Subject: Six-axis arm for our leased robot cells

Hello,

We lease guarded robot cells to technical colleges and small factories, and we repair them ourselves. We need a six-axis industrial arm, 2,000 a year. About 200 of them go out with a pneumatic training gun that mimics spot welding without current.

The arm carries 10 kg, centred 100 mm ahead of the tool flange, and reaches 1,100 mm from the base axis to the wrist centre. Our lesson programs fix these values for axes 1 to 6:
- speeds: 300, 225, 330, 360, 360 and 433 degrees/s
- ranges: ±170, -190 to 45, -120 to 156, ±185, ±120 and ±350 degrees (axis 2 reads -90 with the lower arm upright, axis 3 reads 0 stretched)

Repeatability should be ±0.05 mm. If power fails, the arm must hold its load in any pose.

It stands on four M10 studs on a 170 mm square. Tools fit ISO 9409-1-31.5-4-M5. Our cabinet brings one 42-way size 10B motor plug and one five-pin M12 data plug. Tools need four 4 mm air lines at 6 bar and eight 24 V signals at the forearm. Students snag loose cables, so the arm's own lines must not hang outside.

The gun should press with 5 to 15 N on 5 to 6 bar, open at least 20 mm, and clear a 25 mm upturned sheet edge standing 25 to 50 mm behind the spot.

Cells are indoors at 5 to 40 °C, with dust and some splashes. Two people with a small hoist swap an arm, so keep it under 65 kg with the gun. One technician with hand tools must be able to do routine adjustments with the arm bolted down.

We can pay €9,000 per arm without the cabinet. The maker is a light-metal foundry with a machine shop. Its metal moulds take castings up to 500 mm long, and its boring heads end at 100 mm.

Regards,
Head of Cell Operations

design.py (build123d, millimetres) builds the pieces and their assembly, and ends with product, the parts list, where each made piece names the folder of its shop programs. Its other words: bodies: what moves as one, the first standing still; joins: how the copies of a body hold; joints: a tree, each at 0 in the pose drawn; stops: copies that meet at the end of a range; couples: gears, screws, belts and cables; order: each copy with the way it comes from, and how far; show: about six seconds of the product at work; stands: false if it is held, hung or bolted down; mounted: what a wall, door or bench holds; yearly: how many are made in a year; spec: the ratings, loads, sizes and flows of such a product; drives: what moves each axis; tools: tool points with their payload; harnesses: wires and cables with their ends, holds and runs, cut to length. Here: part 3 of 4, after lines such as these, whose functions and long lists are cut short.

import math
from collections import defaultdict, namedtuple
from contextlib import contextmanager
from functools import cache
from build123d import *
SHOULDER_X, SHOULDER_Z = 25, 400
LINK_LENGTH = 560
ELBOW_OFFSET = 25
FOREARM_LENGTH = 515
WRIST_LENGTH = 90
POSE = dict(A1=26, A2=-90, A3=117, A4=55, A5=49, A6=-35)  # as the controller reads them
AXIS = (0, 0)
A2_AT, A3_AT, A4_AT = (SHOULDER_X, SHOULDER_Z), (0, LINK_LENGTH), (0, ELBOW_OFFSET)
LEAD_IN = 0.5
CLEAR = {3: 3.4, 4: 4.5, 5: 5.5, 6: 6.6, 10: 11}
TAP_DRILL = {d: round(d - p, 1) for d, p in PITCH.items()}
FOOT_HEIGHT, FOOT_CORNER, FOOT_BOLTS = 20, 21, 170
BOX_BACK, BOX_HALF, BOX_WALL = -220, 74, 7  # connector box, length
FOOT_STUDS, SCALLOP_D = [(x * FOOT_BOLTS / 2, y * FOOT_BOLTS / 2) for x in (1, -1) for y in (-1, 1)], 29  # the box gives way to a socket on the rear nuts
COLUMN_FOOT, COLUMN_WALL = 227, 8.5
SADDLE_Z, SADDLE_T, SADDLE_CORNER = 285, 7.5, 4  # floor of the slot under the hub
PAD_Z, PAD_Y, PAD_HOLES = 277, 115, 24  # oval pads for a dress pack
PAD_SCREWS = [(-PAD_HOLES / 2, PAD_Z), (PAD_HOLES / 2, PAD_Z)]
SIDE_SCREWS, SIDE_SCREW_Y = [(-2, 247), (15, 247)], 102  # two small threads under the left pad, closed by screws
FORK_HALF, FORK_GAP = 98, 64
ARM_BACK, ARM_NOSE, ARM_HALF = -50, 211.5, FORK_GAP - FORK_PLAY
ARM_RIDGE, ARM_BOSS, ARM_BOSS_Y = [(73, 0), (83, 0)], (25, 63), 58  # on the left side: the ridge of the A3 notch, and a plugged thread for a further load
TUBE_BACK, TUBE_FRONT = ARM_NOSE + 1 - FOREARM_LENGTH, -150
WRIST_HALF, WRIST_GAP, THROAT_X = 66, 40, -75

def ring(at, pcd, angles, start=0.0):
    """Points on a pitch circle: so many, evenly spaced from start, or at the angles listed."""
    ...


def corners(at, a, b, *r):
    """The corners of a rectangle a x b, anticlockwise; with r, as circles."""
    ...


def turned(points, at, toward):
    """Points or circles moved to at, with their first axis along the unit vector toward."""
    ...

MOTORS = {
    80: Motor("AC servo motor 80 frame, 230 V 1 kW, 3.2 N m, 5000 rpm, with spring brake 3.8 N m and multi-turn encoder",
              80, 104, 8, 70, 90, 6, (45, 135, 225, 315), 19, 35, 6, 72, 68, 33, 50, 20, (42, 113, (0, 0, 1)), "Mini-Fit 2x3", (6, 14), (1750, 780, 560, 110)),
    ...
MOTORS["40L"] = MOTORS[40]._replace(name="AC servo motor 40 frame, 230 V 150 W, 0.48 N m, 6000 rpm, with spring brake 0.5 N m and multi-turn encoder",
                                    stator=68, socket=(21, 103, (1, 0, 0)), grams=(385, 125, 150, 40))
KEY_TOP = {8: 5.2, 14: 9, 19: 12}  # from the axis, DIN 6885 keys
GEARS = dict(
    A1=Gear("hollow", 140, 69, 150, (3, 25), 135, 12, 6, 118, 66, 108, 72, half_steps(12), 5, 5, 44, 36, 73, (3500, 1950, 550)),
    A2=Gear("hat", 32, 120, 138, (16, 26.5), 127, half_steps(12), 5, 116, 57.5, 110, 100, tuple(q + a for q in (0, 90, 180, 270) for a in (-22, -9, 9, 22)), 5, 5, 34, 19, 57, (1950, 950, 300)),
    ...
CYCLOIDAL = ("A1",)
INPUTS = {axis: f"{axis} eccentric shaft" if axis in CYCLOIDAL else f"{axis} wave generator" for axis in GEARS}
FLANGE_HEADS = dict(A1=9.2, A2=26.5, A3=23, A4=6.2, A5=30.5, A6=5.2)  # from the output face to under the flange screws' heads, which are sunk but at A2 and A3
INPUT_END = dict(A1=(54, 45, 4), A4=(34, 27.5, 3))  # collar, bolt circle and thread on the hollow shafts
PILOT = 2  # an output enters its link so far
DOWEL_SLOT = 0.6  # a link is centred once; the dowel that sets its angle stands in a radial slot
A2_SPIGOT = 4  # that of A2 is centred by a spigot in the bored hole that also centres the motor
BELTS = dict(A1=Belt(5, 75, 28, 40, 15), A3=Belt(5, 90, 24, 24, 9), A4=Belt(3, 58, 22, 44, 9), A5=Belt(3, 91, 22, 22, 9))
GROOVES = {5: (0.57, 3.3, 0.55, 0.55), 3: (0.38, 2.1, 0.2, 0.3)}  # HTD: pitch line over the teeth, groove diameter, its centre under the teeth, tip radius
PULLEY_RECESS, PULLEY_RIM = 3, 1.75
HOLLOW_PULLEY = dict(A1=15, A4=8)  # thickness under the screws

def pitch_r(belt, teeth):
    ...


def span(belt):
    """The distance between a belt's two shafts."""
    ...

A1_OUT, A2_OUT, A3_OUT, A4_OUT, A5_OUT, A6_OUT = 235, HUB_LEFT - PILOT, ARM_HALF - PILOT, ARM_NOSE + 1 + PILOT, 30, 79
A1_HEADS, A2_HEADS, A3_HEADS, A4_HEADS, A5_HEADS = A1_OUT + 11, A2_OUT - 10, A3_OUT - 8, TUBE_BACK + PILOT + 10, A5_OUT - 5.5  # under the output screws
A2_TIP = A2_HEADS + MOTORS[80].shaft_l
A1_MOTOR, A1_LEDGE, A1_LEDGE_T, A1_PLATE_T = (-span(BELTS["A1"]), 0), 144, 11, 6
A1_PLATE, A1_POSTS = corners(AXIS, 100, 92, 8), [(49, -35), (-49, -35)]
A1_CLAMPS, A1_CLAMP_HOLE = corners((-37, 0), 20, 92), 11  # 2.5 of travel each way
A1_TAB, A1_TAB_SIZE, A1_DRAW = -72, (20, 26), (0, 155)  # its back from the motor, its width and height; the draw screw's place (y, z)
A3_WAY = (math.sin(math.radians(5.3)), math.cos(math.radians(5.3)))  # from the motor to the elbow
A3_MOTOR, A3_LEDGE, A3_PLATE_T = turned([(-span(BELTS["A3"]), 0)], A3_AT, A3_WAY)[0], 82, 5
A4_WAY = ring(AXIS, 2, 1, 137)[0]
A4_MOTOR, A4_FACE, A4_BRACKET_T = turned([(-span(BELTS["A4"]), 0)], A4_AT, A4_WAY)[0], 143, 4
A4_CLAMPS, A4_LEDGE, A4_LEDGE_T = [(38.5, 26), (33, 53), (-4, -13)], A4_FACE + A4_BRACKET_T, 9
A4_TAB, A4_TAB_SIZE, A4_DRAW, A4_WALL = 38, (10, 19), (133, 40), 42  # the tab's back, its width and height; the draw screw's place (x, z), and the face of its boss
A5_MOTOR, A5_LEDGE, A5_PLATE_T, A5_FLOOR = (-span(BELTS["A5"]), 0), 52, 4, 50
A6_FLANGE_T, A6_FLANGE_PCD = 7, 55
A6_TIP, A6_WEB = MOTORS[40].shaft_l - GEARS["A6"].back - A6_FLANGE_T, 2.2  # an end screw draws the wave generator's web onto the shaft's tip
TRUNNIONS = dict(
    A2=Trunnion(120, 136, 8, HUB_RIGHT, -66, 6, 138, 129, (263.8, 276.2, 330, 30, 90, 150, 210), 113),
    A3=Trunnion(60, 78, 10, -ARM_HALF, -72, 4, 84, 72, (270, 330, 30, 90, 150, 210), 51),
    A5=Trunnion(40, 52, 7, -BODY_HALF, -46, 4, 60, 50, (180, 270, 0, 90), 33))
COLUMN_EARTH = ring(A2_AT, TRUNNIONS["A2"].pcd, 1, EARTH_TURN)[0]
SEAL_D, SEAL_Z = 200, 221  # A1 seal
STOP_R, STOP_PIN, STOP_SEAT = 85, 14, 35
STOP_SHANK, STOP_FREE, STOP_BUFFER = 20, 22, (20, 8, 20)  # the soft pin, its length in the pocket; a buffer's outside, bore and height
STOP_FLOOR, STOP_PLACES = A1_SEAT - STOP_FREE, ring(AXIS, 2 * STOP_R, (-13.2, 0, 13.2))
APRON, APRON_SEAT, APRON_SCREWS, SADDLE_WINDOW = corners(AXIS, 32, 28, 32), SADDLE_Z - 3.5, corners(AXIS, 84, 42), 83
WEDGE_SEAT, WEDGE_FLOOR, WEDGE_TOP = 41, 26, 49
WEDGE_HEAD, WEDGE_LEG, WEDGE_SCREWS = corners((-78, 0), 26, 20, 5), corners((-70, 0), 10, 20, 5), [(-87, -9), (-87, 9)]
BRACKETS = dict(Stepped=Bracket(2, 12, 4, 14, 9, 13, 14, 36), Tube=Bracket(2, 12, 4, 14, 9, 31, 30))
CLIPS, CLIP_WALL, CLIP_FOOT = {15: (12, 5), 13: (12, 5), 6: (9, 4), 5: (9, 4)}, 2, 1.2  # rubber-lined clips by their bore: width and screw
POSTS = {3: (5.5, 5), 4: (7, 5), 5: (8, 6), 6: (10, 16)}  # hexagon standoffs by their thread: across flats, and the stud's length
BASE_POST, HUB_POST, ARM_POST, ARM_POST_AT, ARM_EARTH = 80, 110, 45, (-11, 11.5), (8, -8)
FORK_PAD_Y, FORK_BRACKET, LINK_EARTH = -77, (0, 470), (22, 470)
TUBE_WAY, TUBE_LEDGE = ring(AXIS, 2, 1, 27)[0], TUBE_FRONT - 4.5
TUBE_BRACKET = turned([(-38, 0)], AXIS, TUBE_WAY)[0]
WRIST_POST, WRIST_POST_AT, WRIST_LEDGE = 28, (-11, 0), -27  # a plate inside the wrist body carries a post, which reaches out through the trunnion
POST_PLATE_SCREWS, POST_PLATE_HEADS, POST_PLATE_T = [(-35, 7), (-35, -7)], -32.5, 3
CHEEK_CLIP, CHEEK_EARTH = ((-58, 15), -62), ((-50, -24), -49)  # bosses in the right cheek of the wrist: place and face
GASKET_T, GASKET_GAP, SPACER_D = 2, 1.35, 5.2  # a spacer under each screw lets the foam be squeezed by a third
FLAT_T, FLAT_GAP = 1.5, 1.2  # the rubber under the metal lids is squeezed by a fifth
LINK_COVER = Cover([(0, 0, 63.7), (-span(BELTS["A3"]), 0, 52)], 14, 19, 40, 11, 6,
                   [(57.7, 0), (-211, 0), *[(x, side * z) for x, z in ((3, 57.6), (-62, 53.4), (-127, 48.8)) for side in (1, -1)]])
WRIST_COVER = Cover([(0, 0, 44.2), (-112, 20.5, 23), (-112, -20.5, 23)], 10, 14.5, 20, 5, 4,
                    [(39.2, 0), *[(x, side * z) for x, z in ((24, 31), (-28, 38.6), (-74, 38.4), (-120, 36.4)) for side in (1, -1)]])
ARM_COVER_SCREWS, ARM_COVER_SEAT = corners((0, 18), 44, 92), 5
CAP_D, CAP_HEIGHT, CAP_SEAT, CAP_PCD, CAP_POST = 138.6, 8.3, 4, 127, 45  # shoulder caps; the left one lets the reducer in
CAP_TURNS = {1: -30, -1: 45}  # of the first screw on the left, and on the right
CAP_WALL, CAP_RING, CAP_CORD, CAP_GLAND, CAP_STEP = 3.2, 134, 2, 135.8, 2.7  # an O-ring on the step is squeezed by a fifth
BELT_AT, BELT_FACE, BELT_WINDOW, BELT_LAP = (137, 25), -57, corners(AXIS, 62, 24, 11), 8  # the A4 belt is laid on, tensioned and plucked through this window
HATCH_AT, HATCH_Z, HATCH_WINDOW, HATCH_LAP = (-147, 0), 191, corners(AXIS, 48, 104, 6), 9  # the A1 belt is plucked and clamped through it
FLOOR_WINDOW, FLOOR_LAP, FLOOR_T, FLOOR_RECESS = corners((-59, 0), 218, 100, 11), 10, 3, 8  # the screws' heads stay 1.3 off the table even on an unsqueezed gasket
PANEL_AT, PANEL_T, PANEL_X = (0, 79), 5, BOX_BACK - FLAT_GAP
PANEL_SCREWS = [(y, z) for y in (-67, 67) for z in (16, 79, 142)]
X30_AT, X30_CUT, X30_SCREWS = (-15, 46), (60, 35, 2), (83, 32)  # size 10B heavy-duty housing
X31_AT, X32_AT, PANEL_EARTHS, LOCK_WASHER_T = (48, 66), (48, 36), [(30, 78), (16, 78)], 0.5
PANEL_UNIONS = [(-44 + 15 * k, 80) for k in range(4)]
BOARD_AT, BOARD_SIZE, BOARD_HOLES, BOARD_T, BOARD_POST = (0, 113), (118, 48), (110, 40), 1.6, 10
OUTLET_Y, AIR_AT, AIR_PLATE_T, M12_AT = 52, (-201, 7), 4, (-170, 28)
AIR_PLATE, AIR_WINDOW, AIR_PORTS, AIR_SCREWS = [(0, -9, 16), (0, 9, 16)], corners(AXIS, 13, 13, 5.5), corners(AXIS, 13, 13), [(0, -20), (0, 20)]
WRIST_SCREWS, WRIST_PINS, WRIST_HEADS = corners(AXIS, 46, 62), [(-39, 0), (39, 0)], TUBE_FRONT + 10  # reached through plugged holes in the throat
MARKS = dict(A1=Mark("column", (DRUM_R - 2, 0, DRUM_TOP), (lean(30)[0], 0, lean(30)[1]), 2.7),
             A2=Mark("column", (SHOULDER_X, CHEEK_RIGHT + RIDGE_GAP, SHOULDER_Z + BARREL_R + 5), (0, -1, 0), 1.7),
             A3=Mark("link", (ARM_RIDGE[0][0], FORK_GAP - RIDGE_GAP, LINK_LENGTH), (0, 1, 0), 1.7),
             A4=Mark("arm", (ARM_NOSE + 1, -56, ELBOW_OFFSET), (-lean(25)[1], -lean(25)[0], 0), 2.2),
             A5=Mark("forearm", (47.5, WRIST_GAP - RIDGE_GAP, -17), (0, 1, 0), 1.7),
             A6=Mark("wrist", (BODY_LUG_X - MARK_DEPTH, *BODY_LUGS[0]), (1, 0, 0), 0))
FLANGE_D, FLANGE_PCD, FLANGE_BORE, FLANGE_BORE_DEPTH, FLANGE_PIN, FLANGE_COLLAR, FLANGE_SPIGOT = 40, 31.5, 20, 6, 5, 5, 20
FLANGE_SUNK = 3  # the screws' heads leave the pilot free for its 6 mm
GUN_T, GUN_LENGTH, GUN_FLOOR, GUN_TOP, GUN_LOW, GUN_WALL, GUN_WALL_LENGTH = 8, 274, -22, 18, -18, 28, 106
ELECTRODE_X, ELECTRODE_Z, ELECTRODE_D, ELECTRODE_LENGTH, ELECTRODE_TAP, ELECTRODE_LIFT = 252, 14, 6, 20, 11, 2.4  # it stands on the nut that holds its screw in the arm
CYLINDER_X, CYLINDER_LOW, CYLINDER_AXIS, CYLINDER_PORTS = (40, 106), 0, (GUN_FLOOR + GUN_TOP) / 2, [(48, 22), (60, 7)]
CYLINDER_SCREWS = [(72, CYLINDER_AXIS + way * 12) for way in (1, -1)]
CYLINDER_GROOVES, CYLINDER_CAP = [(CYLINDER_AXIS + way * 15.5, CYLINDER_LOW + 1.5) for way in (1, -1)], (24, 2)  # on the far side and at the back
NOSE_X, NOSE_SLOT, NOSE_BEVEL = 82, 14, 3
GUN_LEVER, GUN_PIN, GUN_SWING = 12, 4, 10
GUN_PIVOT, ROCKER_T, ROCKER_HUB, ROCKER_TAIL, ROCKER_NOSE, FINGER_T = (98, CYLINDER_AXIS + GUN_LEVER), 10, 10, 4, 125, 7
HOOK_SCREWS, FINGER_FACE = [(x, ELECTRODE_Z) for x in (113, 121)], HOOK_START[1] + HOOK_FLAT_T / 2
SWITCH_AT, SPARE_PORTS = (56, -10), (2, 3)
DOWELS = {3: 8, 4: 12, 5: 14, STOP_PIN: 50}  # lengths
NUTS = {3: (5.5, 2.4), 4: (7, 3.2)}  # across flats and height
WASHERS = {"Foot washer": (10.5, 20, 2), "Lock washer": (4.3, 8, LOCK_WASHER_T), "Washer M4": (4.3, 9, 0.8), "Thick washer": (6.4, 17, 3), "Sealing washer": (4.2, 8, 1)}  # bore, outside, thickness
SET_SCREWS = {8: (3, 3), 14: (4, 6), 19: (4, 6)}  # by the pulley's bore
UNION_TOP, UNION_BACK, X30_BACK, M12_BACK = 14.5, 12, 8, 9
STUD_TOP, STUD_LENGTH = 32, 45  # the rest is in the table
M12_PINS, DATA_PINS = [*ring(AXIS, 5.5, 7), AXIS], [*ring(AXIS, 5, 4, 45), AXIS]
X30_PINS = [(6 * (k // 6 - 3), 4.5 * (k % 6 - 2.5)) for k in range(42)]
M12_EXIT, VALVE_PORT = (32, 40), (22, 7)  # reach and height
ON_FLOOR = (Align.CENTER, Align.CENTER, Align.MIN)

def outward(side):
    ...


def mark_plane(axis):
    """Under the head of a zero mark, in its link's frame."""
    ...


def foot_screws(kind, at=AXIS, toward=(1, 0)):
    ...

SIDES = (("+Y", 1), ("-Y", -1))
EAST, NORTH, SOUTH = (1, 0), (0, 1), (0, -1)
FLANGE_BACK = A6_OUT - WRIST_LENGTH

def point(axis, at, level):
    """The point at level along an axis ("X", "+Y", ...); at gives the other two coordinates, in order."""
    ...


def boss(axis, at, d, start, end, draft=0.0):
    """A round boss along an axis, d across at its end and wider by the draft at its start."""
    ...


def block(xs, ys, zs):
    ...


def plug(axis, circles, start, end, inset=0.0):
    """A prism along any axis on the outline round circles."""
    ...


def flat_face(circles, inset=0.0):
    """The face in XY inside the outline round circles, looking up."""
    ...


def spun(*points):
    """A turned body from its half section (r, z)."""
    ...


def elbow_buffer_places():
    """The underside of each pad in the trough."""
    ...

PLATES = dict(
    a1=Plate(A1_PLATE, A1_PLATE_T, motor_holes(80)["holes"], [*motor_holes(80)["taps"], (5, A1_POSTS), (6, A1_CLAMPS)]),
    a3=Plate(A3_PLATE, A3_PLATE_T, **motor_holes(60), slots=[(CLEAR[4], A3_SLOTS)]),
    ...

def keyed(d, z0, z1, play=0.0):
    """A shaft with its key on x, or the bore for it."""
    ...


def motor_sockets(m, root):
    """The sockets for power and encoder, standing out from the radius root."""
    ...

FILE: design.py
def make_motor_encoder(size):
    m = MOTORS[size]
    r, top = m.encoder_d / 2, -m.stator - m.brake
    low = top - m.encoder
    with BuildPart() as cap:
        add(spun((r - 3, top), (r, top), (r, low + 2), (r - 2, low), (0, low), (0, top - 8.5), (r - 3, top - 8.5)))
        if m.socket[1] > m.stator:
            add(motor_sockets(m, r))
    return cap.part


def gear_levels(axis):
    """Back of the output disc, and rim, radius and wall of the flexspline or, in the cycloidal unit, the carrier."""
    gear = GEARS[axis]
    return -(2 * gear.out_screw + 2.5), 4 - gear.back, *((42, 14) if axis in CYCLOIDAL else (round(gear.size * 1.27, 1), 0.8))


def make_reducer_housing(axis):
    gear = GEARS[axis]
    disc, rim, cup, _ = gear_levels(axis)
    r, front, seat = gear.body / 2, -min(3, gear.flange[0]), gear.out_d / 2 + 0.05
    with BuildPart() as case:
        add(spun((seat, front), (r - LEAD_IN, front), (r, front - LEAD_IN), (r, 0.8 - gear.back), (r - 0.8, -gear.back), (0, -gear.back), (0, rim - 1),
                 (cup + 0.3, rim - 1), (cup + 0.3, disc - 0.2), (seat, disc - 0.2)))
        add(spun((r - 1, -gear.flange[0]), (gear.od / 2, -gear.flange[0]), (gear.od / 2, -gear.flange[1]), (r - 1, -gear.flange[1])))
        with Locations(ring(AXIS, gear.pcd, gear.count)):
            Hole(CLEAR[gear.screw] / 2)
        if FLANGE_HEADS[axis] < gear.flange[1]:
            mouth = -gear.back if gear.kind == "shaft" else 0
            add([boss("Z", at, 1.5 * gear.screw + 1.5, mouth, -FLANGE_HEADS[axis]) for at in ring(AXIS, gear.pcd, gear.count)], mode=Mode.SUBTRACT)
        if axis == "A6":  # a pilot for the motor flange
            add(boss("Z", AXIS, MOTORS[40].pilot, -gear.back, -gear.back - 2.5))
        Hole(gear.shaft / 2 + 0.05)
        for d, points, top, floor in housing_threads(axis):
            add([boss("Z", at, d, top, floor) for at in points], mode=Mode.SUBTRACT)
    return case.part


def housing_threads(axis):
    gear = GEARS[axis]
    return dict(A2=[(3, ring(AXIS, CAP_PCD, 4, CAP_TURNS[1]), -gear.flange[1], 8 - gear.flange[1])], A6=[(3, ring(AXIS, A6_FLANGE_PCD, 4), -gear.back, 7 - gear.back)]).get(axis, [])


def make_reducer_output(axis):
    """Inner ring of the roller bearing, with the flexspline or carrier."""
    gear = GEARS[axis]
    disc, rim, cup, wall = gear_levels(axis)
    r = gear.out_d / 2 - 0.01
    with BuildPart() as output:
        add(spun((0, 0), (r - LEAD_IN, 0), (r, -LEAD_IN), (r, disc), (cup, disc), (cup, rim), (cup - wall, rim), (cup - wall, disc), (0, disc)))
        with Locations(ring(AXIS, gear.out_pcd, gear.out_angles)):
            Hole(gear.out_screw / 2, 2 * gear.out_screw + 1)
        with BuildSketch(), Locations((gear.out_pcd / 2, 0)):
            SlotCenterToCenter(DOWEL_SLOT, gear.pin)
        extrude(amount=-DOWELS[gear.pin] / 2, mode=Mode.SUBTRACT)
        if axis == "A2":
            r = MOTORS[80].pilot / 2 - 0.01
            add(spun((0, 0), (r, 0), (r, A2_SPIGOT - LEAD_IN), (r - LEAD_IN, A2_SPIGOT), (0, A2_SPIGOT)))
        if gear.kind in ("hollow", "hat"):
            Hole(gear.shaft / 2 + 0.05)
        if axis == "A6":
            CounterBoreHole(4, FLANGE_SPIGOT / 2, PILOT + 0.5)  # the tool flange closes the way to the end screw
    return output.part


def make_reducer_input(axis):
    gear = GEARS[axis]
    disc, rim, cup, wall = gear_levels(axis)
    with BuildPart() as cam:
        add(boss("Z", AXIS, gear.shaft, -gear.end, -1 if gear.kind in ("hollow", "hat") else disc - 0.3))
        add(boss("Z", AXIS, 2 * (cup - wall - 0.2), rim, rim + gear.size / 3))
        if gear.kind == "shaft":
            add(keyed(gear.shaft, 1 - gear.end, -gear.back - 2))
        elif gear.kind == "hollow":
            collar, pcd, screw = INPUT_END[axis]
            add(boss("Z", AXIS, collar - 0.02, -gear.end, -gear.back - 0.4))
            add([boss("Z", at, screw, -gear.end, -gear.back - 0.8) for at in ring(AXIS, pcd, 6)], mode=Mode.SUBTRACT)
            Hole(gear.bore / 2)
        elif gear.kind == "hat":
            add([*keyed(gear.bore, A2_OUT - A2_TIP, 0, 0.1), boss("Z", AXIS, CLEAR[6], -gear.end, 0), boss("Z", AXIS, 14, -gear.end, A2_OUT - A2_TIP - 6)], mode=Mode.SUBTRACT)
        else:
            add([*keyed(gear.bore, -gear.back, A6_TIP, 0.1), boss("Z", AXIS, CLEAR[3], A6_TIP, 0)], mode=Mode.SUBTRACT)
    return cam.part


def toothed(belt, teeth):
    """A pulley's section, with a groove on x."""
    over, groove, sunk, tip = GROOVES[belt.pitch]
    with BuildSketch() as wheel:
        Circle(pitch_r(belt, teeth) - over)
        with PolarLocations(pitch_r(belt, teeth) - over - sunk, teeth):
            Circle(groove / 2, mode=Mode.SUBTRACT)
        fillet(wheel.vertices(), tip)
    return wheel.sketch


def hollow_pulley(axis):
    (collar, pcd, screw), web = INPUT_END[axis], HOLLOW_PULLEY[axis]
    top = web + PULLEY_RECESS
    with BuildPart() as wheel:
        extrude(toothed(BELTS[axis], BELTS[axis].driven), amount=top)
        Hole(GEARS[axis].bore / 2)
        add(spun((0, web), (collar / 2, web), (collar / 2, top - LEAD_IN), (collar / 2 + LEAD_IN, top), (0, top)), mode=Mode.SUBTRACT)
        with PolarLocations(pcd / 2, 6):
            Hole(CLEAR[screw] / 2)
    return wheel.part


def make_a1_hollow_pulley():
    return hollow_pulley("A1")


def make_a4_hollow_pulley():
    return hollow_pulley("A4")


def make_pulley(axis, bore, flanged=True):
    """A keyed pulley, centred on z = 0, with a set screw over the key."""
    belt = BELTS[axis]
    half, r = belt.width / 2 + PULLEY_RIM, pitch_r(belt, belt.driver)
    with BuildPart() as wheel:
        extrude(toothed(belt, belt.driver), amount=half, both=True)
        if flanged:
            add([boss("Z", AXIS, 2 * round(r + 2), way * (half - 1), way * half) for way in (1, -1)])
        add([*keyed(bore, -half, half, 0.1), boss("X", AXIS, SET_SCREWS[bore][0], 0, r)], mode=Mode.SUBTRACT)
    return wheel.part


def belt_run(belt):
    """The pitch radii, the slant of the straight runs and their length."""
    r1, r2 = pitch_r(belt, belt.driver), pitch_r(belt, belt.driven)
    slant = math.asin((r1 - r2) / span(belt))
    return r1, r2, slant, span(belt) * math.cos(slant)


def make_belt(axis):
    """Round the motor's pulley at the origin and the reducer's on x."""
    belt, c = BELTS[axis], span(BELTS[axis])
    (r1, r2, a, run), p, land = belt_run(belt), belt.pitch, GROOVES[belt.pitch][0]
    wrap = r2 * (math.pi - 2 * a)

    def along(s, inward):  # clockwise from the top of the motor's pulley
        x, r, turn, on = ((0, r1, math.pi / 2 - a, s) if s < run else (c, r2, math.pi / 2 - a - (s - run) / r2, 0) if s < run + wrap else
                          (c, r2, a - math.pi / 2, s - run - wrap) if s < 2 * run + wrap else (0, r1, a - math.pi / 2 - (s - 2 * run - wrap) / r1, 0))
        return x + (r - inward) * math.cos(turn) + on * math.sin(turn), (r - inward) * math.sin(turn) - on * math.cos(turn)

    tooth = [(-0.28, 0), (-0.13, 0.38), (0.13, 0.38), (0.28, 0)]
    with BuildPart() as loop:
        with BuildSketch():
            add(flat_face([(0, 0, r1 + p / 4), (c, 0, r2 + p / 4)]))
            Polygon(*[along((k + 0.5 + u) * p, land - 0.03 + h * p) for k in range(belt.teeth) for u, h in tooth][::-1], align=None, mode=Mode.SUBTRACT)
        extrude(amount=belt.width / 2, both=True)
    return loop.part


def make_bearing_ring(axis, outer):
    """The outer ring carries the seals; the inner one the row of balls."""
    t = TRUNNIONS[axis]
    r, w = t.d / 2 + (t.od - t.d) / 7, t.width
    play, edge = (0.05, t.od / 2) if outer else (0, t.d / 2)
    with BuildPart() as race:
        add(spun((edge, 0), (r + play, 0), (r + play, w / 4 - play), (r + w / 3 + play, w / 4 - play), (r + w / 3 + play, 3 * w / 4 + play), (r + play, 3 * w / 4 + play), (r + play, w), (edge, w)))
    return race.part


def make_column_seal():
    r = SEAL_D / 2
    with BuildPart() as seal:
        add(spun((r - 4, 0), (r, 0), (r, 4), (r - 2.5, 4), (r - 0.7, 5.6), (r - 0.7, 6.6), (r - 2, 6.6), (r - 4, 4)))  # the column bends the lip by 0.6
    return seal.part


def make_cap_seal():
    with BuildPart() as seal:
        Torus((CAP_GLAND + CAP_D + 0.4) / 4, CAP_CORD / 2)
    return seal.part


def make_stop_buffer():
    d, bore, height = STOP_BUFFER
    with BuildPart() as buffer:
        Cylinder(d / 2, height, align=ON_FLOOR)
        Hole(bore / 2)
    return buffer.part


def hexagon(across, z0, z1):
    return Solid.extrude(Face(Wire.make_polygon([(*at, z0) for at in ring(AXIS, across / math.cos(math.pi / 6), 6)])), (0, 0, z1 - z0))


def make_screw(d, length):
    """ISO 4762."""
    head, key = {3: (5.5, 2.5), 4: (7, 3), 5: (8.5, 4), 6: (10, 5)}[d]
    with BuildPart() as screw:
        add(spun((0, -length), (d / 2, -length), (d / 2, 0), (head / 2, 0), (head / 2, d), (0, d)))
        add(hexagon(key, d / 2, d), mode=Mode.SUBTRACT)
    return screw.part


def make_button_screw(d, length):
    """ISO 7380."""
    head, high, key = {3: (5.7, 1.65, 2), 4: (7.6, 2.2, 2.5)}[d]
    with BuildPart() as screw:
        add(spun((0, -length), (d / 2, -length), (d / 2, 0), (head / 2, 0), (head / 2, 0.2 * high), (0.4 * head, 0.7 * high), (0.24 * head, high), (0, high)))
        add(hexagon(key, 0.4 * high, high), mode=Mode.SUBTRACT)
    return screw.part


def make_set_screw(d, length):
    """ISO 4026."""
    with BuildPart() as screw:
        add(boss("Z", AXIS, d, -length, 0))
        add(hexagon(d / 2, -d / 2, 0), mode=Mode.SUBTRACT)
    return screw.part


def make_dowel(d):
    with BuildPart() as pin:
        Cylinder(d / 2, DOWELS[d], align=ON_FLOOR)
        chamfer(pin.edges().filter_by(GeomType.CIRCLE), 0.4)
    return pin.part


def make_post(d, length):
    """A hexagon standoff, male and female."""
    across, stud = POSTS[d]
    with BuildPart() as post:
        add([hexagon(across, 0, length), boss("Z", AXIS, d, -stud, 0)])
        add(boss("Z", AXIS, d, length - stud - 3, length), mode=Mode.SUBTRACT)
    return post.part


def clip_centre(d):
    return d / 2 + CLIP_WALL + CLIPS[d][1], 0, d / 2 + CLIP_WALL


def make_clip(d):
    """DIN 3016, closed; its screw stands at the origin, and the harness runs along y."""
    (width, screw), (x, _, z) = CLIPS[d], clip_centre(d)
    with BuildPart() as clip:
        Cylinder(width / 2, CLIP_FOOT, align=ON_FLOOR)
        add([block((0, x), (-width / 2, width / 2), (0, CLIP_FOOT)), boss("Y", (x, z), 2 * z, -width / 2, width / 2)])
        add(boss("Y", (x, z), d, -width, width), mode=Mode.SUBTRACT)
        Hole(screw / 2 + 0.15)
    return clip.part


def make_foot_stud():
    with BuildPart() as stud:
        add(boss("Z", AXIS, 10, -STUD_LENGTH, 0))
    return stud.part


def make_washer(kind):
    bore, d, t = WASHERS[kind]
    with BuildPart() as washer:
        Cylinder(d / 2, t, align=ON_FLOOR)
        Hole(bore / 2)
    return washer.part


def make_dome_nut():
    with BuildPart() as nut:
        Cylinder(7.6, 20, align=ON_FLOOR)
        fillet(nut.edges().sort_by(Axis.Z)[-1], 7.3)
        add(hexagon(16, 0, 8))
        add(boss("Z", AXIS, 10, 0, 12), mode=Mode.SUBTRACT)
    return nut.part


def make_nut(d):
    with BuildPart() as nut:
        add(hexagon(NUTS[d][0], 0, NUTS[d][1]))
        Hole(d / 2)
    return nut.part


def make_hole_plug():
    with BuildPart() as cap:
        add(spun((0, 0.6), (5, 0.6), (5.8, 0), (5, 0), (5, -6), (5.35, -6.1), (4.6, -8), (3.9, -8), (3.9, -0.6), (0, -0.6)))
    return cap.part


def make_air_union():
    """A bulkhead union with a push-in collet for 4 mm hose at each end."""
    with BuildPart() as union:
        add(spun((2, -UNION_BACK), (3.4, -UNION_BACK), (3.4, -5), (4, -5), (4, 0), (4.7, 0), (4.7, 12), (3, 12), (3, 13), (4.7, 13), (4.7, UNION_TOP), (2, UNION_TOP), (2, 4), (1.25, 4), (1.25, -2), (2, -2)))
        add(hexagon(10, 0, 4) - boss("Z", AXIS, 6, 0, 4))
    return union.part


def make_blanking_plug():
    with BuildPart() as stopper:
        add(spun((0, -10), (2, -10), (2, 0), (3.5, 0), (3.5, 11), (2.5, 12), (0, 12)))
    return stopper.part


def make_m12_socket():
    """Female, as it gives the voltage."""
    with BuildPart() as socket:
        add([spun((0, -M12_BACK), (6, -M12_BACK), (6, 0), (7.3, 0), (7.3, 13), (6, 13), (6, 4), (4, 4), (4, 13), (0, 13)), hexagon(15, 0, 3)])
        add([boss("Z", at, 1, 6, 13) for at in M12_PINS], mode=Mode.SUBTRACT)
    return socket.part


def make_male_socket(pins):
    """Male, as it takes the voltage."""
    with BuildPart() as socket:
        add([spun((0, -M12_BACK), (6, -M12_BACK), (6, 13), (4.1, 13), (4.1, 4), (0, 4)), hexagon(15, 0, 3)])
        add([boss("Z", at, 0.8, 4, 11) for at in pins])
    return socket.part


def make_m12_plug():
    """Angled; it stands on the socket's frame, and the cable leaves along x."""
    with BuildPart() as angled:
        add(spun((4.1, 4), (6, 4), (6, 13.5), (7.5, 13.5), (7.5, 22), (6.5, 23), (6.5, 25), (7.5, 26), (7.5, M12_EXIT[1] + 6), (6, M12_EXIT[1] + 8), (0, M12_EXIT[1] + 8), (0, 13), (4.1, 13)))
        add([boss("X", (0, M12_EXIT[1]), 14, 0, M12_EXIT[0] - 8), boss("X", (0, M12_EXIT[1]), 10, 0, M12_EXIT[0], 3)])
    return angled.part


def make_motor_socket():
    """A heavy-duty bulkhead housing with a male crimp insert and a locking lever."""
    with BuildPart() as socket:
        with BuildSketch():
            RectangleRounded(93, 43, 4)
            with GridLocations(*X30_SCREWS, 2, 2):
                Circle(CLEAR[4] / 2, mode=Mode.SUBTRACT)
        extrude(amount=4)
        with BuildSketch():
            RectangleRounded(73, 43, 5)
            RectangleRounded(67, 37, 2, mode=Mode.SUBTRACT)
        extrude(amount=24)
        add(block((-29, 29), (-16.5, 16.5), (-X30_BACK, 10)))
        add(block((-38.5, 38.5), (-4, 4), (12, 22)) - block((-33.5, 33.5), (-5, 5), (0, 30)))
        add([boss("Z", at, 1.6, 10, 19) for at in X30_PINS])
    return socket.part


def across_the_gun(width):
    return ELECTRODE_Z - width / 2, ELECTRODE_Z + width / 2


def make_gun_cylinder():
    """A barrel with a forked nose, whose two cheeks carry the rocker's pin."""
    (back, front), (cap_d, cap_t) = CYLINDER_X, CYLINDER_CAP
    with BuildPart() as body:
        add(block((back, NOSE_X), (GUN_FLOOR, GUN_TOP), (CYLINDER_LOW, GUN_WALL)))
        chamfer(body.edges().filter_by(Axis.X), 1)
        add(block((NOSE_X, front), (GUN_FLOOR + 1, GUN_TOP - 1), (CYLINDER_LOW, GUN_WALL)))
        chamfer(body.edges().filter_by(Axis.Z).group_by(Axis.X)[-1].sort_by(Axis.Y)[-1], NOSE_BEVEL)
        add(block((NOSE_X, front), (GUN_FLOOR, GUN_TOP), across_the_gun(NOSE_SLOT)), mode=Mode.SUBTRACT)
        add([boss("Z", GUN_PIVOT, GUN_PIN, CYLINDER_LOW - 0.5, GUN_WALL - 1), boss("X", (CYLINDER_AXIS, ELECTRODE_Z), cap_d, back - cap_t, back)])
        add([boss("X", at, 4, back, CYLINDER_SCREWS[0][0] - 6) for at in CYLINDER_GROOVES], mode=Mode.SUBTRACT)
        for at in CYLINDER_SCREWS:
            add([boss("Z", at, 4, GUN_WALL - 10, GUN_WALL), boss("Z", at, TAP_DRILL[4], CYLINDER_LOW, GUN_WALL), boss("Z", at, 6, CYLINDER_LOW, CYLINDER_LOW + 3.5)], mode=Mode.SUBTRACT)
        add([boss("Z", SWITCH_AT, 3, CYLINDER_LOW, CYLINDER_LOW + 6), *[boss("Y", at, 5, GUN_TOP - 5, GUN_TOP) for at in CYLINDER_PORTS]], mode=Mode.SUBTRACT)
    return body.part


def make_gun_liner():
    """Guides the rocker between the cheeks, and keeps dirt off the piston rod."""
    (x, y), front, room = GUN_PIVOT, CYLINDER_X[1] - 1, ROCKER_HUB / 2 + 1.5
    with BuildPart() as liner:
        add(block((NOSE_X, front), (GUN_FLOOR + 1, GUN_TOP - 2), across_the_gun(NOSE_SLOT)))
        chamfer(liner.edges().filter_by(Axis.Z).group_by(Axis.X)[-1].sort_by(Axis.Y)[-1], NOSE_BEVEL)
        tail = across_the_gun(ROCKER_TAIL + 0.4)
        add([block((x - room, front), (y - room, GUN_TOP), across_the_gun(ROCKER_T + 0.1)), block((x - room, front - 1), (CYLINDER_AXIS - 4, y), tail),
             block((x, front), (CYLINDER_AXIS - 4, CYLINDER_AXIS + 2), tail), boss("Z", GUN_PIVOT, GUN_PIN, CYLINDER_LOW, GUN_WALL)], mode=Mode.SUBTRACT)
    return liner.part


def make_gun_rocker():
    """As it lies with the gun shut: finger, hub, and the tail that the piston rod takes on its axis."""
    (x, y), top = GUN_PIVOT, FINGER_FACE + FINGER_T
    with BuildPart() as rocker:
        add(block((x - ROCKER_HUB / 2, ROCKER_NOSE), (FINGER_FACE, top), across_the_gun(ROCKER_T)))
        heel, tip = rocker.edges().filter_by(Axis.Z).group_by(Axis.Y)[-1].sort_by(Axis.X)
        fillet(heel, ROCKER_HUB / 2)
        chamfer(tip, 1.5)
        add([boss("Z", GUN_PIVOT, ROCKER_HUB, *across_the_gun(ROCKER_T)), block((x - ROCKER_HUB / 2, x + ROCKER_HUB / 2), (y, FINGER_FACE), across_the_gun(ROCKER_T))])
        add(plug("Z", [(x, y, 4), (x, y - GUN_LEVER, 3)], *across_the_gun(ROCKER_TAIL)))
        add([boss("Z", GUN_PIVOT, GUN_PIN + 0.04, CYLINDER_LOW, GUN_WALL), *[boss("Y", at, 3, FINGER_FACE, top) for at in HOOK_SCREWS]], mode=Mode.SUBTRACT)
    return rocker.part


def make_speed_valve():
    """A one-way throttle with an M5 stud, a needle with its lock nut on top, and a push-in port along x."""
    reach, height = VALVE_PORT
    with BuildPart() as valve:
        add(spun((0, -4), (2.5, -4), (2.5, 0), (4.8, 0), (4.8, 12), (1.5, 12), (1.5, 18), (2.8, 18), (2.8, 21), (0, 21)))
        add([hexagon(8, 12, 14), hexagon(6, 14, 16)])
        add([boss("X", (0, height), d, start, end) for d, start, end in ((7, 0, 8), (9, 8, reach - 3), (6, reach - 3, reach - 1), (8.5, reach - 1, reach))])
        add([boss("X", (0, height), 4, 9, reach), boss("X", (0, height), 2, 0, 9), boss("Z", AXIS, 2.4, -4, height + 2)], mode=Mode.SUBTRACT)
    return valve.part


def make_cylinder_switch():
    with BuildPart() as switch:
        Box(10, 20, 5, align=ON_FLOOR)
        with Locations((0, 5)):
            Hole(CLEAR[3] / 2)
    return switch.part


# ================================================================ where each copy stands, in the order of assembly
# Screws are class 10.9 with a locking patch. Dowels, zero marks and outer bearing rings are pressed in with retaining compound; fittings
# and the set screws in open threads get thread sealant. None of these films is drawn
FRAMES = dict(base=Pos(0, 0, STUD_LENGTH - STUD_TOP) * Rot(0, 0, -90))
FRAMES["column"] = FRAMES["base"] * Rot(0, 0, -POSE["A1"])
FRAMES["link"] = FRAMES["column"] * Pos(SHOULDER_X, 0, SHOULDER_Z) * Rot(0, POSE["A2"] + 90, 0)
FRAMES["arm"] = FRAMES["link"] * Pos(0, 0, LINK_LENGTH) * Rot(0, POSE["A3"] - 90, 0)
FRAMES["forearm"] = FRAMES["arm"] * Pos(FOREARM_LENGTH, 0, ELBOW_OFFSET) * Rot(POSE["A4"], 0, 0)
FRAMES["wrist"] = FRAMES["forearm"] * Rot(0, POSE["A5"], 0)
FRAMES["flange"] = FRAMES["wrist"] * Pos(WRIST_LENGTH, 0, 0) * Rot(POSE["A6"], 0, 0)
PLACES, BODIES, JOINS, STEPS = defaultdict(list), defaultdict(list), [], [[]]
MOTOR_AT, DRIVE_PAIRS, COUPLES, TIES, EARTHS = {}, {}, [], {}, {}
FLIP = Rot(180, 0, 0)


def seat(link, side, at, level, toward=EAST):
    """A frame on a link, with z out of that side and x along toward."""
    return FRAMES[link] * Location(Plane(point(side, at, level), point(side, toward, 0), point(side, AXIS, outward(side))))


def spot(frame, *place):
    return [round(v, 3) for v in (FRAMES.get(frame, frame) * Pos(*place)).position]


def heading(frame, *way):
    frame = FRAMES.get(frame, frame)
    return [round(v, 6) for v in ((frame * Pos(*way)).position - frame.position).normalized()]


def put(piece, body, place):
    PLACES[piece].append(place)
    BODIES[body].append(f"{piece}-{len(PLACES[piece])}")
    return BODIES[body][-1]


def step(copies, frame, travel, way=(0, 0, 1)):
    """The copies come in along that way of the frame."""
    STEPS[-1].append({"put": copies, "from": heading(frame, *way), "travel": travel} if STEPS[-1] else {"put": copies})
    return copies[0]


def by_way_of(frame, *moves):
    """The last step takes several straight moves, from its place outward."""
    STEPS[-1][-1] = {"put": STEPS[-1][-1]["put"], "path": [[round(math.hypot(*move) * v, 3) for v in heading(frame, *move)] for move in moves]}


def fit(piece, body, place, travel, way=(0, 0, 1), into=None):
    copy = step([put(piece, body, place)], place, travel, way)
    if into:
        JOINS.append([copy, into, "press"])
    return copy


def fasten(piece, body, frame, points, level=0.0, travel=25):
    """One copy at each point of the frame's plane, coming in against its z."""
    copies = [put(piece, body, frame * Pos(*at, level)) for at in points]
    step(copies, frame, travel)
    return copies


def screw_on(piece, link, side, points, level, travel=25):
    copies = [put(piece, link, seat(link, side, at, level)) for at in points]
    step(copies, seat(link, side, AXIS, 0), travel)
    return copies


def over_washers(screw, washer, link, side, points, level, travel):
    screw_on(washer, link, side, points, level, travel)
    screw_on(screw, link, side, points, level + outward(side) * WASHERS[washer][2], travel)


@contextmanager
def aside(name, frame, travel, way=(0, 0, 1)):
    """What is built on the bench and then goes in as one."""
    STEPS.append([])
    yield
    steps = STEPS.pop()
    STEPS[-1].append({"group": name, "steps": steps})
    step(["@" + name], frame, travel, way)


BACK = (0, 0, -1)


def fit_reducer(axis, fixed, moving, place, input_place, way=BACK):
    turning = f"{axis} input" if axis in BELTS else f"{axis} rotor"
    housing, output, cam = put(f"{axis} reducer housing", fixed, place), put(f"{axis} reducer output", moving, place), put(INPUTS[axis], turning, input_place)
    step([housing, output, cam], place, 90, way)
    COUPLES.append({"follows": turning, "drive": axis, "ratio": -GEARS[axis].ratio - (axis == "A2"), "between": [cam, output], "unit": True})


def fit_motor(axis, size, link, place, rotor_place, screw):
    motor = MOTORS[size]
    parts = [put(f"Motor {size} {part}", link, place) for part in ("stator", "brake", "encoder")] + [put(f"Motor {size} rotor", f"{axis} rotor", rotor_place)]
    step(parts, place, 200 if axis == "A2" else 50, BACK)
    points = [(x, -y) for x, y in ring(AXIS, motor.pcd, motor.angles)]
    if axis == "A2":  # the harness's post is one of the four
        post = place * FLIP * Pos(*points.pop(), motor.flange)
        TIES["hub"] = fit("Hub post", link, post * Rot(0, 0, 45), 200), post
    fasten(screw, link, place * FLIP, points, motor.flange)
    MOTOR_AT[axis], DRIVE_PAIRS[axis] = (size, place, parts[0 if motor.socket[1] < motor.stator else 2]), [parts[0], parts[-1]]


def fit_pulley(axis, bore, body, place, kind="Pulley"):
    pulley = fit(f"{kind} {BELTS[axis].driver}T", body, place, 40)
    d, length = SET_SCREWS[bore]
    fit(f"Set screw M{d}x{length}", body, place * Pos(KEY_TOP[bore] + length, 0, 0) * Rot(0, 90, 0), 20)
    return pulley


def fit_hollow_pulley(axis, place):
    (_, pcd, screw), web = INPUT_END[axis], HOLLOW_PULLEY[axis]
    under = place * Pos(0, 0, -GEARS[axis].end - web)
    pulley = fit(f"{axis} hollow pulley", f"{axis} input", under, 20, BACK)
    fasten(f"Screw M{screw}x{web + screw + 1}", f"{axis} input", under * FLIP, ring(AXIS, pcd, 6))
    return pulley


def belt_frames(axis, frame):
    """The two pulleys, each turned so that its grooves take the belt's teeth."""
    belt = BELTS[axis]
    r1, r2, slant, run = belt_run(belt)
    turn = lambda arc: Rot(0, 0, 90 - math.degrees(slant + arc))
    return frame * turn(belt.pitch / 2 / r1), frame * Pos(span(belt), 0, 0) * turn((belt.pitch / 2 - run) / r2)


def fit_belt(axis, link, frame, driver, driven):
    belt = put(f"{axis} belt", link, frame)
    STEPS[-1].append({"put": [belt], "in_place": "wound"})  # an endless belt, looped over the flanged pulley and slid onto the plain one
    COUPLES.append({"follows": f"{axis} rotor", "drive": f"{axis} input", "between": [driver, driven], "belt": belt})


def fit_bracket(name, kind, link, place, way=(0, 0, 1)):
    TIES[name] = fit(f"{kind} cable bracket", link, place, 60, way), place


def fit_clip(name, d, link, place, travel=30, way=(0, 0, 1)):
    TIES[name] = fit(f"Cable clip {d}", link, place, travel, way), place * Pos(clip_centre(d))
    fit(f"Screw M{CLIPS[d][1]}x8", link, place * Pos(0, 0, CLIP_FOOT), travel)


def fit_earth(link, place, piece="Earth screw", travel=70):
    fit("Lock washer", link, place, travel)
    EARTHS[link] = fit(piece, link, place * Pos(0, 0, LOCK_WASHER_T), travel), place


def fasten_output(axis, link, casting_name, side, face, heads, screw):
    gear = GEARS[axis]
    fit(f"Dowel {gear.pin}", link, seat(link, side, (gear.out_pcd / 2, 0), face - outward(side) * DOWELS[gear.pin] / 2), 180, into=casting_name)
    screw_on(screw, link, side, ring(AXIS, gear.out_pcd, gear.out_angles), heads, 180)


def fit_bearing(axis, fork, link, casting_name):
    place = seat(link, "+Y", AXIS, TRUNNIONS[axis].link)
    rings = [put(f"{axis} bearing outer ring", link, place), put(f"{axis} bearing inner ring", fork, place)]
    step(rings, place, 20, BACK)
    JOINS.append([rings[0], casting_name, "press"])


def fit_trunnion(axis, fork, at, screw):
    t = TRUNNIONS[axis]
    back, points = t.seat - t.flange, ring(at, t.pcd, t.angles)
    fit(f"{axis} trunnion", fork, seat(fork, "+Y", at, back), 90, BACK)
    if axis == "A2":  # the lowest two also hold the column's cable bracket
        pair, points = points[:2], points[2:]
        place = seat(fork, "-Y", (at[0], pair[0][1]), back, SOUTH)
        fit_bracket("column", "Stepped", fork, place)
        by_way_of(place, (-36, 0, 1), (0, 0, 70))
        screw_on("Screw M4x14", fork, "-Y", pair, back - BRACKETS["Stepped"].t, 180)
    screw_on(screw, fork, "-Y", points, back, 180)


def flange_screws(axis, link, side, at, level, screw):
    screw_on(screw, link, side, ring(at, GEARS[axis].pcd, GEARS[axis].count), level)


def fit_mark(axis, casting_name):
    link = MARKS[axis].link
    fit("Zero mark", link, FRAMES[link] * Location(mark_plane(axis)), 12, into=casting_name)


def glue(piece, link, places, casting_name, travel=40):
    JOINS.extend([fit(piece, link, place, travel), casting_name, "glue"] for place in places)


def fit_lid(piece, link, place, sizes, screw, travel=20):
    fit(f"{piece.split()[0]} gasket", link, place * Pos(0, 0, (FLAT_GAP - FLAT_T) / 2), travel)
    fit(piece, link, place * Pos(0, 0, FLAT_GAP), travel)
    fasten(screw, link, place, sizes.holes[0][1], FLAT_GAP + sizes.t, travel)

def build_a1():
    fit("Base", "base", FRAMES["base"], 0)
    level = A1_OUT - GEARS["A1"].end + (PULLEY_RECESS - HOLLOW_PULLEY["A1"]) / 2
    belt, face = seat("base", "+Z", A1_MOTOR, level), A1_LEDGE - A1_PLATE_T
    driver, driven = belt_frames("A1", belt)
    with aside("A1 reducer", "base", 100):
        fit_reducer("A1", "base", "column", seat("base", "+Z", AXIS, A1_OUT), driven * Pos(0, 0, A1_OUT - level))
        PLACES["A1 reducer output"] = [seat("column", "+Z", AXIS, A1_OUT)]
        wheel = fit_hollow_pulley("A1", driven * Pos(0, 0, A1_OUT - level))
    flange_screws("A1", "base", "+Z", AXIS, A1_OUT - FLANGE_HEADS["A1"], "Screw M6x30")
    with aside("A1 motor", "base", 190, BACK):
        fit("A1 motor plate", "base", seat("base", "+Z", A1_MOTOR, face), 0)
        fit_motor("A1", 80, "base", seat("base", "+Z", A1_MOTOR, face, (-1, 0)), driver * Pos(0, 0, face - level), "Screw M6x16")
        pinion = fit_pulley("A1", 19, "A1 rotor", driver)
        for name, at in zip(("base front", "base rear"), turned(A1_POSTS, A1_MOTOR, EAST)):
            fit("Base post", "base", seat("base", "-Z", at, face, SOUTH), 20)
            fit_clip(name, 15, "base", seat("base", "-Z", at, face - BASE_POST, SOUTH))
        fit_belt("A1", "base", belt, pinion, wheel)  # it rises with the motor, straight onto the reducer's plain pulley
    over_washers("Screw M6x20", "Thick washer", "base", "+Z", turned(A1_CLAMPS, A1_MOTOR, EAST), A1_LEDGE + A1_LEDGE_T, 70)
    over_washers("Screw M4x55", "Sealing washer", "base", "-X", [A1_DRAW], BOX_BACK, 55)
    glue("Stop dog", "base", [seat("base", "+Z", (STOP_R, 0), STOP_FLOOR - STOP_SEAT)], "Base-1", 80)  # with a weak retaining compound, so that it can be drawn
    glue("Stop buffer", "base", [seat("base", "+Z", at, STOP_FLOOR) for at in STOP_PLACES[::2]], "Base-1")
    fit("Column seal", "base", seat("base", "+Z", AXIS, SEAL_Z), 30, into="Base-1")
    fit("A1 sleeve", "column", seat("column", "+Z", AXIS, A1_OUT), 100)
    with aside("column", "base", 110):
        fit("Rotating column", "column", FRAMES["column"], 0)
        fit("Stop pin", "column", seat("column", "-Z", (-STOP_R, 0), COLUMN_FOOT + STOP_SEAT), 45, into="Rotating column-1")
        screw_on("Button screw M3x8", "column", "+Y", SIDE_SCREWS, SIDE_SCREW_Y)
        for axis in ("A1", "A2"):
            fit_mark(axis, "Rotating column-1")
    fasten_output("A1", "column", "Rotating column-1", "+Z", A1_OUT, A1_HEADS, "Screw M5x20")
    fit("Shoulder buffer", "column", FRAMES["column"], 200)
    screw_on("Button screw M3x8", "column", "+Z", APRON_SCREWS, SADDLE_Z, 200)


def build_a2():
    with aside("link arm", "link", 170):
        fit("Link arm", "link", FRAMES["link"], 0)
        fit_bearing("A2", "column", "link", "Link arm-1")
        fit_mark("A3", "Link arm-1")
        glue("Elbow buffer", "link", [FRAMES["link"] * place for place in elbow_buffer_places()], "Link arm-1")
        fit_bracket("fork", "Stepped", "link", seat("link", "-Y", FORK_BRACKET, FORK_PAD_Y, SOUTH))
        fasten("Screw M4x8", "link", TIES["fork"][1], foot_screws("Stepped"), BRACKETS["Stepped"].t)
        fit_earth("link", seat("link", "-Y", LINK_EARTH, FORK_PAD_Y, SOUTH))
    fit_trunnion("A2", "column", A2_AT, "Screw M4x12")
    fit_earth("column", seat("column", "-Y", COLUMN_EARTH, TRUNNIONS["A2"].seat - TRUNNIONS["A2"].flange, SOUTH), "Earth stud")
    place, motor = seat("link", "-Y", AXIS, A2_OUT), seat("link", "+Y", AXIS, A2_HEADS, NORTH)
    fit_reducer("A2", "column", "link", place, seat("link", "-Y", AXIS, A2_OUT, NORTH))
    flange_screws("A2", "column", "+Y", A2_AT, A2_OUT + FLANGE_HEADS["A2"], "Screw M5x20")
    fasten_output("A2", "link", "Link arm-1", "-Y", A2_OUT, A2_HEADS, "Screw M5x20")
    fit_motor("A2", 80, "link", motor, motor, "Screw M6x16")
    fit("Screw M6x16", "A2 rotor", seat("link", "+Y", AXIS, A2_TIP + 6), 80)


def side_drive(axis, size, fork, link, at, motor_at, toward, out, ledge, plate_t, screws):
    """Reducer, motor and belt in a left cheek."""
    motor, level = MOTORS[size], out + GEARS[axis].end - BELTS[axis].width / 2 - PULLEY_RIM
    belt = seat(fork, "+Y", motor_at, level, toward)
    driver, driven = belt_frames(axis, belt)
    with aside(f"{axis} reducer", belt, 60):
        fit_reducer(axis, fork, link, seat(fork, "-Y", at, out), driven * Pos(0, 0, out - level) * FLIP)
        PLACES[f"{axis} reducer output"] = [seat(link, "-Y", AXIS, out)]
        wheel = fit_pulley(axis, motor.shaft, f"{axis} input", driven, "Plain pulley")
    flange_screws(axis, fork, "+Y", at, out + FLANGE_HEADS[axis], screws[0])
    with aside(f"{axis} motor", belt, 150):
        fit(f"{axis} motor plate", fork, seat(fork, "+Y", motor_at, ledge, toward), 0)
        fit_motor(axis, size, fork, seat(fork, "+Y", motor_at, ledge, toward) * Rot(0, 0, 180 * (axis == "A3")), driver * Pos(0, 0, ledge - level), screws[1])
        pinion = fit_pulley(axis, motor.shaft, f"{axis} rotor", driver)
    screw_on(screws[2], fork, "+Y", turned(PLATES[axis.lower()].slots[0][1], motor_at, toward), ledge + plate_t)
    fit_belt(axis, fork, belt, pinion, wheel)


def build_a3():
    with aside("arm housing", "link", 200):
        fit("Arm housing", "arm", FRAMES["arm"], 0)
        fit_bearing("A3", "link", "arm", "Arm housing-1")
        fit_mark("A4", "Arm housing-1")
        screw_on("Set screw M5x6", "arm", "+Y", [ARM_BOSS], ARM_BOSS_Y - 1)
    side_drive("A3", 60, "link", "arm", A3_AT, A3_MOTOR, A3_WAY, A3_OUT, A3_LEDGE, A3_PLATE_T, ("Screw M4x16", "Screw M5x12", "Screw M4x12"))


def build_a4():
    level = A4_OUT - GEARS["A4"].end + (PULLEY_RECESS - HOLLOW_PULLEY["A4"]) / 2
    belt = seat("arm", "+X", A4_MOTOR, level, A4_WAY)
    driver, driven = belt_frames("A4", belt)
    with aside("A4 reducer", belt, 70):
        fit_reducer("A4", "arm", "forearm", seat("arm", "+X", A4_AT, A4_OUT), driven * Pos(0, 0, A4_OUT - level))
        PLACES["A4 reducer output"] = [seat("forearm", "+X", AXIS, TUBE_BACK + PILOT)]
        wheel = fit_hollow_pulley("A4", driven * Pos(0, 0, A4_OUT - level))
    flange_screws("A4", "arm", "+X", A4_AT, A4_OUT - FLANGE_HEADS["A4"], "Screw M3x20")
    with aside("A4 motor", belt, 230, BACK):
        fit("A4 motor bracket", "arm", seat("arm", "+X", A4_MOTOR, A4_FACE), 0)
        fit_motor("A4", "40L", "arm", seat("arm", "+X", A4_MOTOR, A4_FACE, NORTH), driver * Pos(0, 0, A4_FACE - level), "Screw M4x10")
        pinion = fit_pulley("A4", 8, "A4 rotor", driver)
    over_washers("Screw M4x14", "Washer M4", "arm", "-X", A4_CLAMPS, A4_FACE, 215)
    fit_belt("A4", "arm", belt, pinion, wheel)
    screw_on("Screw M4x14", "arm", "-Y", [A4_DRAW], A4_TAB - A4_BRACKET_T, 110)
    fasten_output("A3", "arm", "Arm housing-1", "-Y", A3_OUT, A3_HEADS, "Screw M4x16")
    fit_earth("arm", seat("arm", "-Y", ARM_EARTH, A3_HEADS, (-1, 0)), travel=180)
    fit("Arm post", "arm", seat("arm", "-Y", ARM_POST_AT, A3_HEADS), 180)
    fit_clip("arm", 13, "arm", seat("arm", "-Y", ARM_POST_AT, A3_HEADS - ARM_POST, NORTH), 110, (0, 1, 0))
    fit_trunnion("A3", "link", A3_AT, "Screw M4x12")
    fit("A4 sleeve", "forearm", seat("forearm", "+X", AXIS, TUBE_BACK + PILOT), 75)
    with aside("forearm tube", belt, 80):
        fit("Forearm tube", "forearm", FRAMES["forearm"], 0)
        fit("M12 socket", "forearm", seat("forearm", "+Y", M12_AT, OUTLET_Y), 20)
    fasten_output("A4", "forearm", "Forearm tube-1", "+X", TUBE_BACK + PILOT, A4_HEADS, "Screw M4x16")
    foot = TUBE_LEDGE + BRACKETS["Tube"].t
    fit_bracket("tube", "Tube", "forearm", seat("forearm", "-X", TUBE_BRACKET, foot, TUBE_WAY), BACK)
    screw_on("Button screw M4x8", "forearm", "+X", foot_screws("Tube", TUBE_BRACKET, TUBE_WAY), foot)
    fit("Air gasket", "forearm", AIR_FRAME * Pos(0, 0, -(FLAT_GAP + FLAT_T) / 2), 25)
    with aside("air plate", AIR_FRAME, 25):
        fit("Air plate", "forearm", AIR_FRAME, 0)
        unions = fasten("Air union", "forearm", AIR_FRAME, AIR_PORTS, AIR_PLATE_T)
    fasten("Screw M3x10", "forearm", AIR_FRAME, AIR_SCREWS, AIR_PLATE_T)
    for k in SPARE_PORTS:
        fit("Blanking plug", "forearm", AIR_FRAME * Pos(*AIR_PORTS[k], AIR_PLATE_T + UNION_TOP), 15, into=unions[k])  # the union's collet grips it


def build_wrist():
    for at in WRIST_PINS:
        fit("Dowel 5", "forearm", seat("forearm", "+X", at, TUBE_FRONT - DOWELS[5] / 2), 15, into="Forearm tube-1")
    fit("Wrist housing", "forearm", FRAMES["forearm"], 20, (1, 0, 0))
    screw_on("Screw M5x20", "forearm", "+X", WRIST_SCREWS, WRIST_HEADS, 100)
    JOINS.extend([copy, "Wrist housing-1", "snap"] for copy in screw_on("Hole plug", "forearm", "+X", WRIST_SCREWS, THROAT_X))
    fit_mark("A5", "Wrist housing-1")
    fit_clip("cheek", 6, "forearm", seat("forearm", "-Y", *CHEEK_CLIP, NORTH))
    fit_earth("forearm", seat("forearm", "-Y", *CHEEK_EARTH, NORTH))
    for side in ("+Z", "-Z"):
        place = seat("forearm", side, AXIS, 0)
        fit("Wrist buffer", "forearm", place, 25)
        fasten("Button screw M4x16", "forearm", place, WEDGE_SCREWS, WEDGE_TOP)
    with aside("wrist body", "forearm", 130, (1, 0, 0)):
        fit("Wrist body", "wrist", FRAMES["wrist"], 0)
        fit_mark("A6", "Wrist body-1")
        fit("Post plate", "wrist", seat("wrist", "-Y", AXIS, WRIST_LEDGE + POST_PLATE_T), 0)
        by_way_of("wrist", (24, 1, 0), (0, -20, 0))
        screw_on("Button screw M3x8", "wrist", "-Y", POST_PLATE_SCREWS, POST_PLATE_HEADS)
        fit_bearing("A5", "forearm", "wrist", "Wrist body-1")
    side_drive("A5", "40L", "forearm", "wrist", AXIS, A5_MOTOR, EAST, A5_OUT, A5_LEDGE, A5_PLATE_T, ("Screw M3x20", "Screw M4x10", "Screw M3x10"))
    fasten_output("A5", "wrist", "Wrist body-1", "-Y", A5_OUT, A5_HEADS, "Button screw M4x12")
    fit_trunnion("A5", "forearm", AXIS, "Screw M4x10")
    fit("Wrist post", "wrist", seat("wrist", "-Y", WRIST_POST_AT, WRIST_LEDGE, NORTH), 50)
    fit_clip("wrist", 5, "wrist", seat("wrist", "-Y", WRIST_POST_AT, WRIST_LEDGE - WRIST_POST, (-1, 0)))
    place, back = seat("wrist", "+X", AXIS, A6_OUT, (-1, 0)), GEARS["A6"].back + A6_FLANGE_T
    motor = place * Pos(0, 0, -back)
    with aside("A6 drive", place, 140):
        fit_reducer("A6", "wrist", "flange", place, place)
        PLACES["A6 reducer output"] = [seat("flange", "+X", AXIS, FLANGE_BACK, NORTH)]
        fit("A6 motor flange", "wrist", motor, 15, BACK)
        fasten("Screw M3x12", "wrist", motor * FLIP, ring(AXIS, A6_FLANGE_PCD, 4))
        fit_motor("A6", 40, "wrist", motor, motor, "Screw M4x10")
        fit("Screw M3x10", "A6 rotor", place * Pos(0, 0, A6_TIP + A6_WEB), 25)
    flange_screws("A6", "wrist", "+X", AXIS, A6_OUT - FLANGE_HEADS["A6"], "Screw M3x10")
    face, gear = seat("flange", "+X", AXIS, 0, (0, 1)), GEARS["A6"]
    with aside("tool flange", face, 15):
        flange = fit("Tool flange", "flange", face, 0)
        fit("Dowel 3", "flange", face * Pos(gear.out_pcd / 2, 0, FLANGE_BACK - DOWELS[3] / 2), 10, BACK, flange)
        fit("Dowel 5", "flange", face * Pos(FLANGE_PCD / 2, 0, -DOWELS[5] / 2), 15, into=flange)
    fasten("Screw M3x8", "flange", face, ring(AXIS, gear.out_pcd, gear.out_angles), FLANGE_BACK + FLANGE_COLLAR - FLANGE_SUNK)


PANEL_FRAME = seat("base", "+X", AXIS, PANEL_X - PANEL_T)
AIR_FRAME = seat("forearm", "+Y", AIR_AT, OUTLET_Y + FLAT_GAP)  # the air plate's underside, on its gasket
M12_FRAME = seat("forearm", "+Y", M12_AT, OUTLET_Y, (-1, 0))


def close_up():
    outer = PANEL_X - PANEL_T
    fit("Connector gasket", "base", seat("base", "+X", AXIS, PANEL_X + (FLAT_GAP - FLAT_T) / 2), 15, BACK)
    with aside("connector plate", PANEL_FRAME, 45, BACK):
        fit("Connector plate", "base", PANEL_FRAME, 0)
        fit("Motor socket", "base", seat("base", "-X", X30_AT, outer), 20)
        screw_on("Screw M4x8", "base", "-X", corners(X30_AT, *X30_SCREWS), outer - 4)
        screw_on("Data socket", "base", "-X", [X31_AT], outer)
        screw_on("User socket", "base", "-X", [X32_AT], outer)
        screw_on("Air union", "base", "-X", PANEL_UNIONS, outer)
        screw_on("Earth stud", "base", "-X", PANEL_EARTHS, outer)
        screw_on("Lock washer", "base", "+X", PANEL_EARTHS, PANEL_X)
        screw_on("Earth nut", "base", "+X", PANEL_EARTHS, PANEL_X + LOCK_WASHER_T)
        screw_on("Board post", "base", "+X", corners(BOARD_AT, *BOARD_HOLES), PANEL_X)
        fit("Position board", "base", seat("base", "+X", BOARD_AT, PANEL_X + BOARD_POST), 20)
        screw_on("Screw M3x8", "base", "+X", corners(BOARD_AT, *BOARD_HOLES), PANEL_X + BOARD_POST + BOARD_T)
    screw_on("Screw M4x12", "base", "-X", PANEL_SCREWS, outer)
    fit_lid("Floor plate", "base", seat("base", "-Z", AXIS, FLOOR_RECESS), PLATES["floor"], "Button screw M4x10")
    fit_lid("Hatch lid", "base", seat("base", "+Z", HATCH_AT, HATCH_Z), PLATES["hatch"], "Button screw M3x8")
    fit_lid("Belt lid", "arm", seat("arm", "-Y", BELT_AT, BELT_FACE), PLATES["belt"], "Button screw M3x8")
    for side, way in SIDES:
        posts, level = ring(A2_AT, CAP_PCD, 4, CAP_TURNS[way]), A2_OUT + GEARS["A2"].flange[1]
        screw_on("Cap post", "column", side, posts, way * level, 60)
        cap = seat("column", side, A2_AT, way * (level + CAP_POST), ring(AXIS, 2, 1, CAP_TURNS[way] - 45)[0])
        with aside(f"cap {side}", cap, 20):
            lid = fit("Shoulder cap", "column", cap, 0)
            fit("Cap seal", "column", cap * Pos(0, 0, CAP_STEP - CAP_CORD / 2), 10, BACK, lid)  # stretched onto the step
        screw_on("Screw M3x10", "column", side, posts, way * (level + CAP_POST + CAP_SEAT))
        screw_on("Set screw M5x6", "column", side, PAD_SCREWS, way * (PAD_Y - 1))  # they stop the pad's threads until a dress pack is fitted
        for name, cover, link, at, half, toward, screw in (("Link", LINK_COVER, "link", A3_AT, FORK_HALF, A3_WAY, "Screw M3x12"),
                                                           ("Wrist", WRIST_COVER, "forearm", AXIS, WRIST_HALF, EAST, "Screw M3x10")):
            face = seat(link, side, at, way * half, toward)
            fit(f"{name} gasket", link, face * Pos(0, 0, (GASKET_GAP - GASKET_T) / 2), 25)
            fit(f"{name} cover", link, face * Pos(0, 0, GASKET_GAP) * Rot(90, 0, 0), 30, (0, 1, 0))
            fasten(screw, link, face, cover.screws, GASKET_GAP + cover.seat)
    fit("Arm gasket", "arm", seat("arm", "+X", AXIS, ARM_BACK - (GASKET_GAP + GASKET_T) / 2), 40, BACK)
    fit("Arm cover", "arm", FRAMES["arm"] * Pos(-GASKET_GAP, 0, 0), 40, (-1, 0, 0))
    screw_on("Screw M3x12", "arm", "-X", ARM_COVER_SCREWS, ARM_BACK - GASKET_GAP - ARM_COVER_SEAT)
    step([put("Foot stud", "base", seat("base", "+Z", at, STUD_TOP)) for at in FOOT_STUDS], "base", 40, BACK)  # they stand in the table, and the robot is lowered over them
    for piece, level in (("Foot washer", FOOT_HEIGHT), ("Dome nut", FOOT_HEIGHT + 2)):
        for _, way in SIDES:
            screw_on(piece, "base", "+Z", [at for at in FOOT_STUDS if at[1] * way > 0], level)
            by_way_of("base", (0, 0, 25), (0, 200 * way, 0))


VALVE_FRAMES = [seat("flange", "+Y", at, GUN_TOP, (0, -1)) for at in CYLINDER_PORTS]
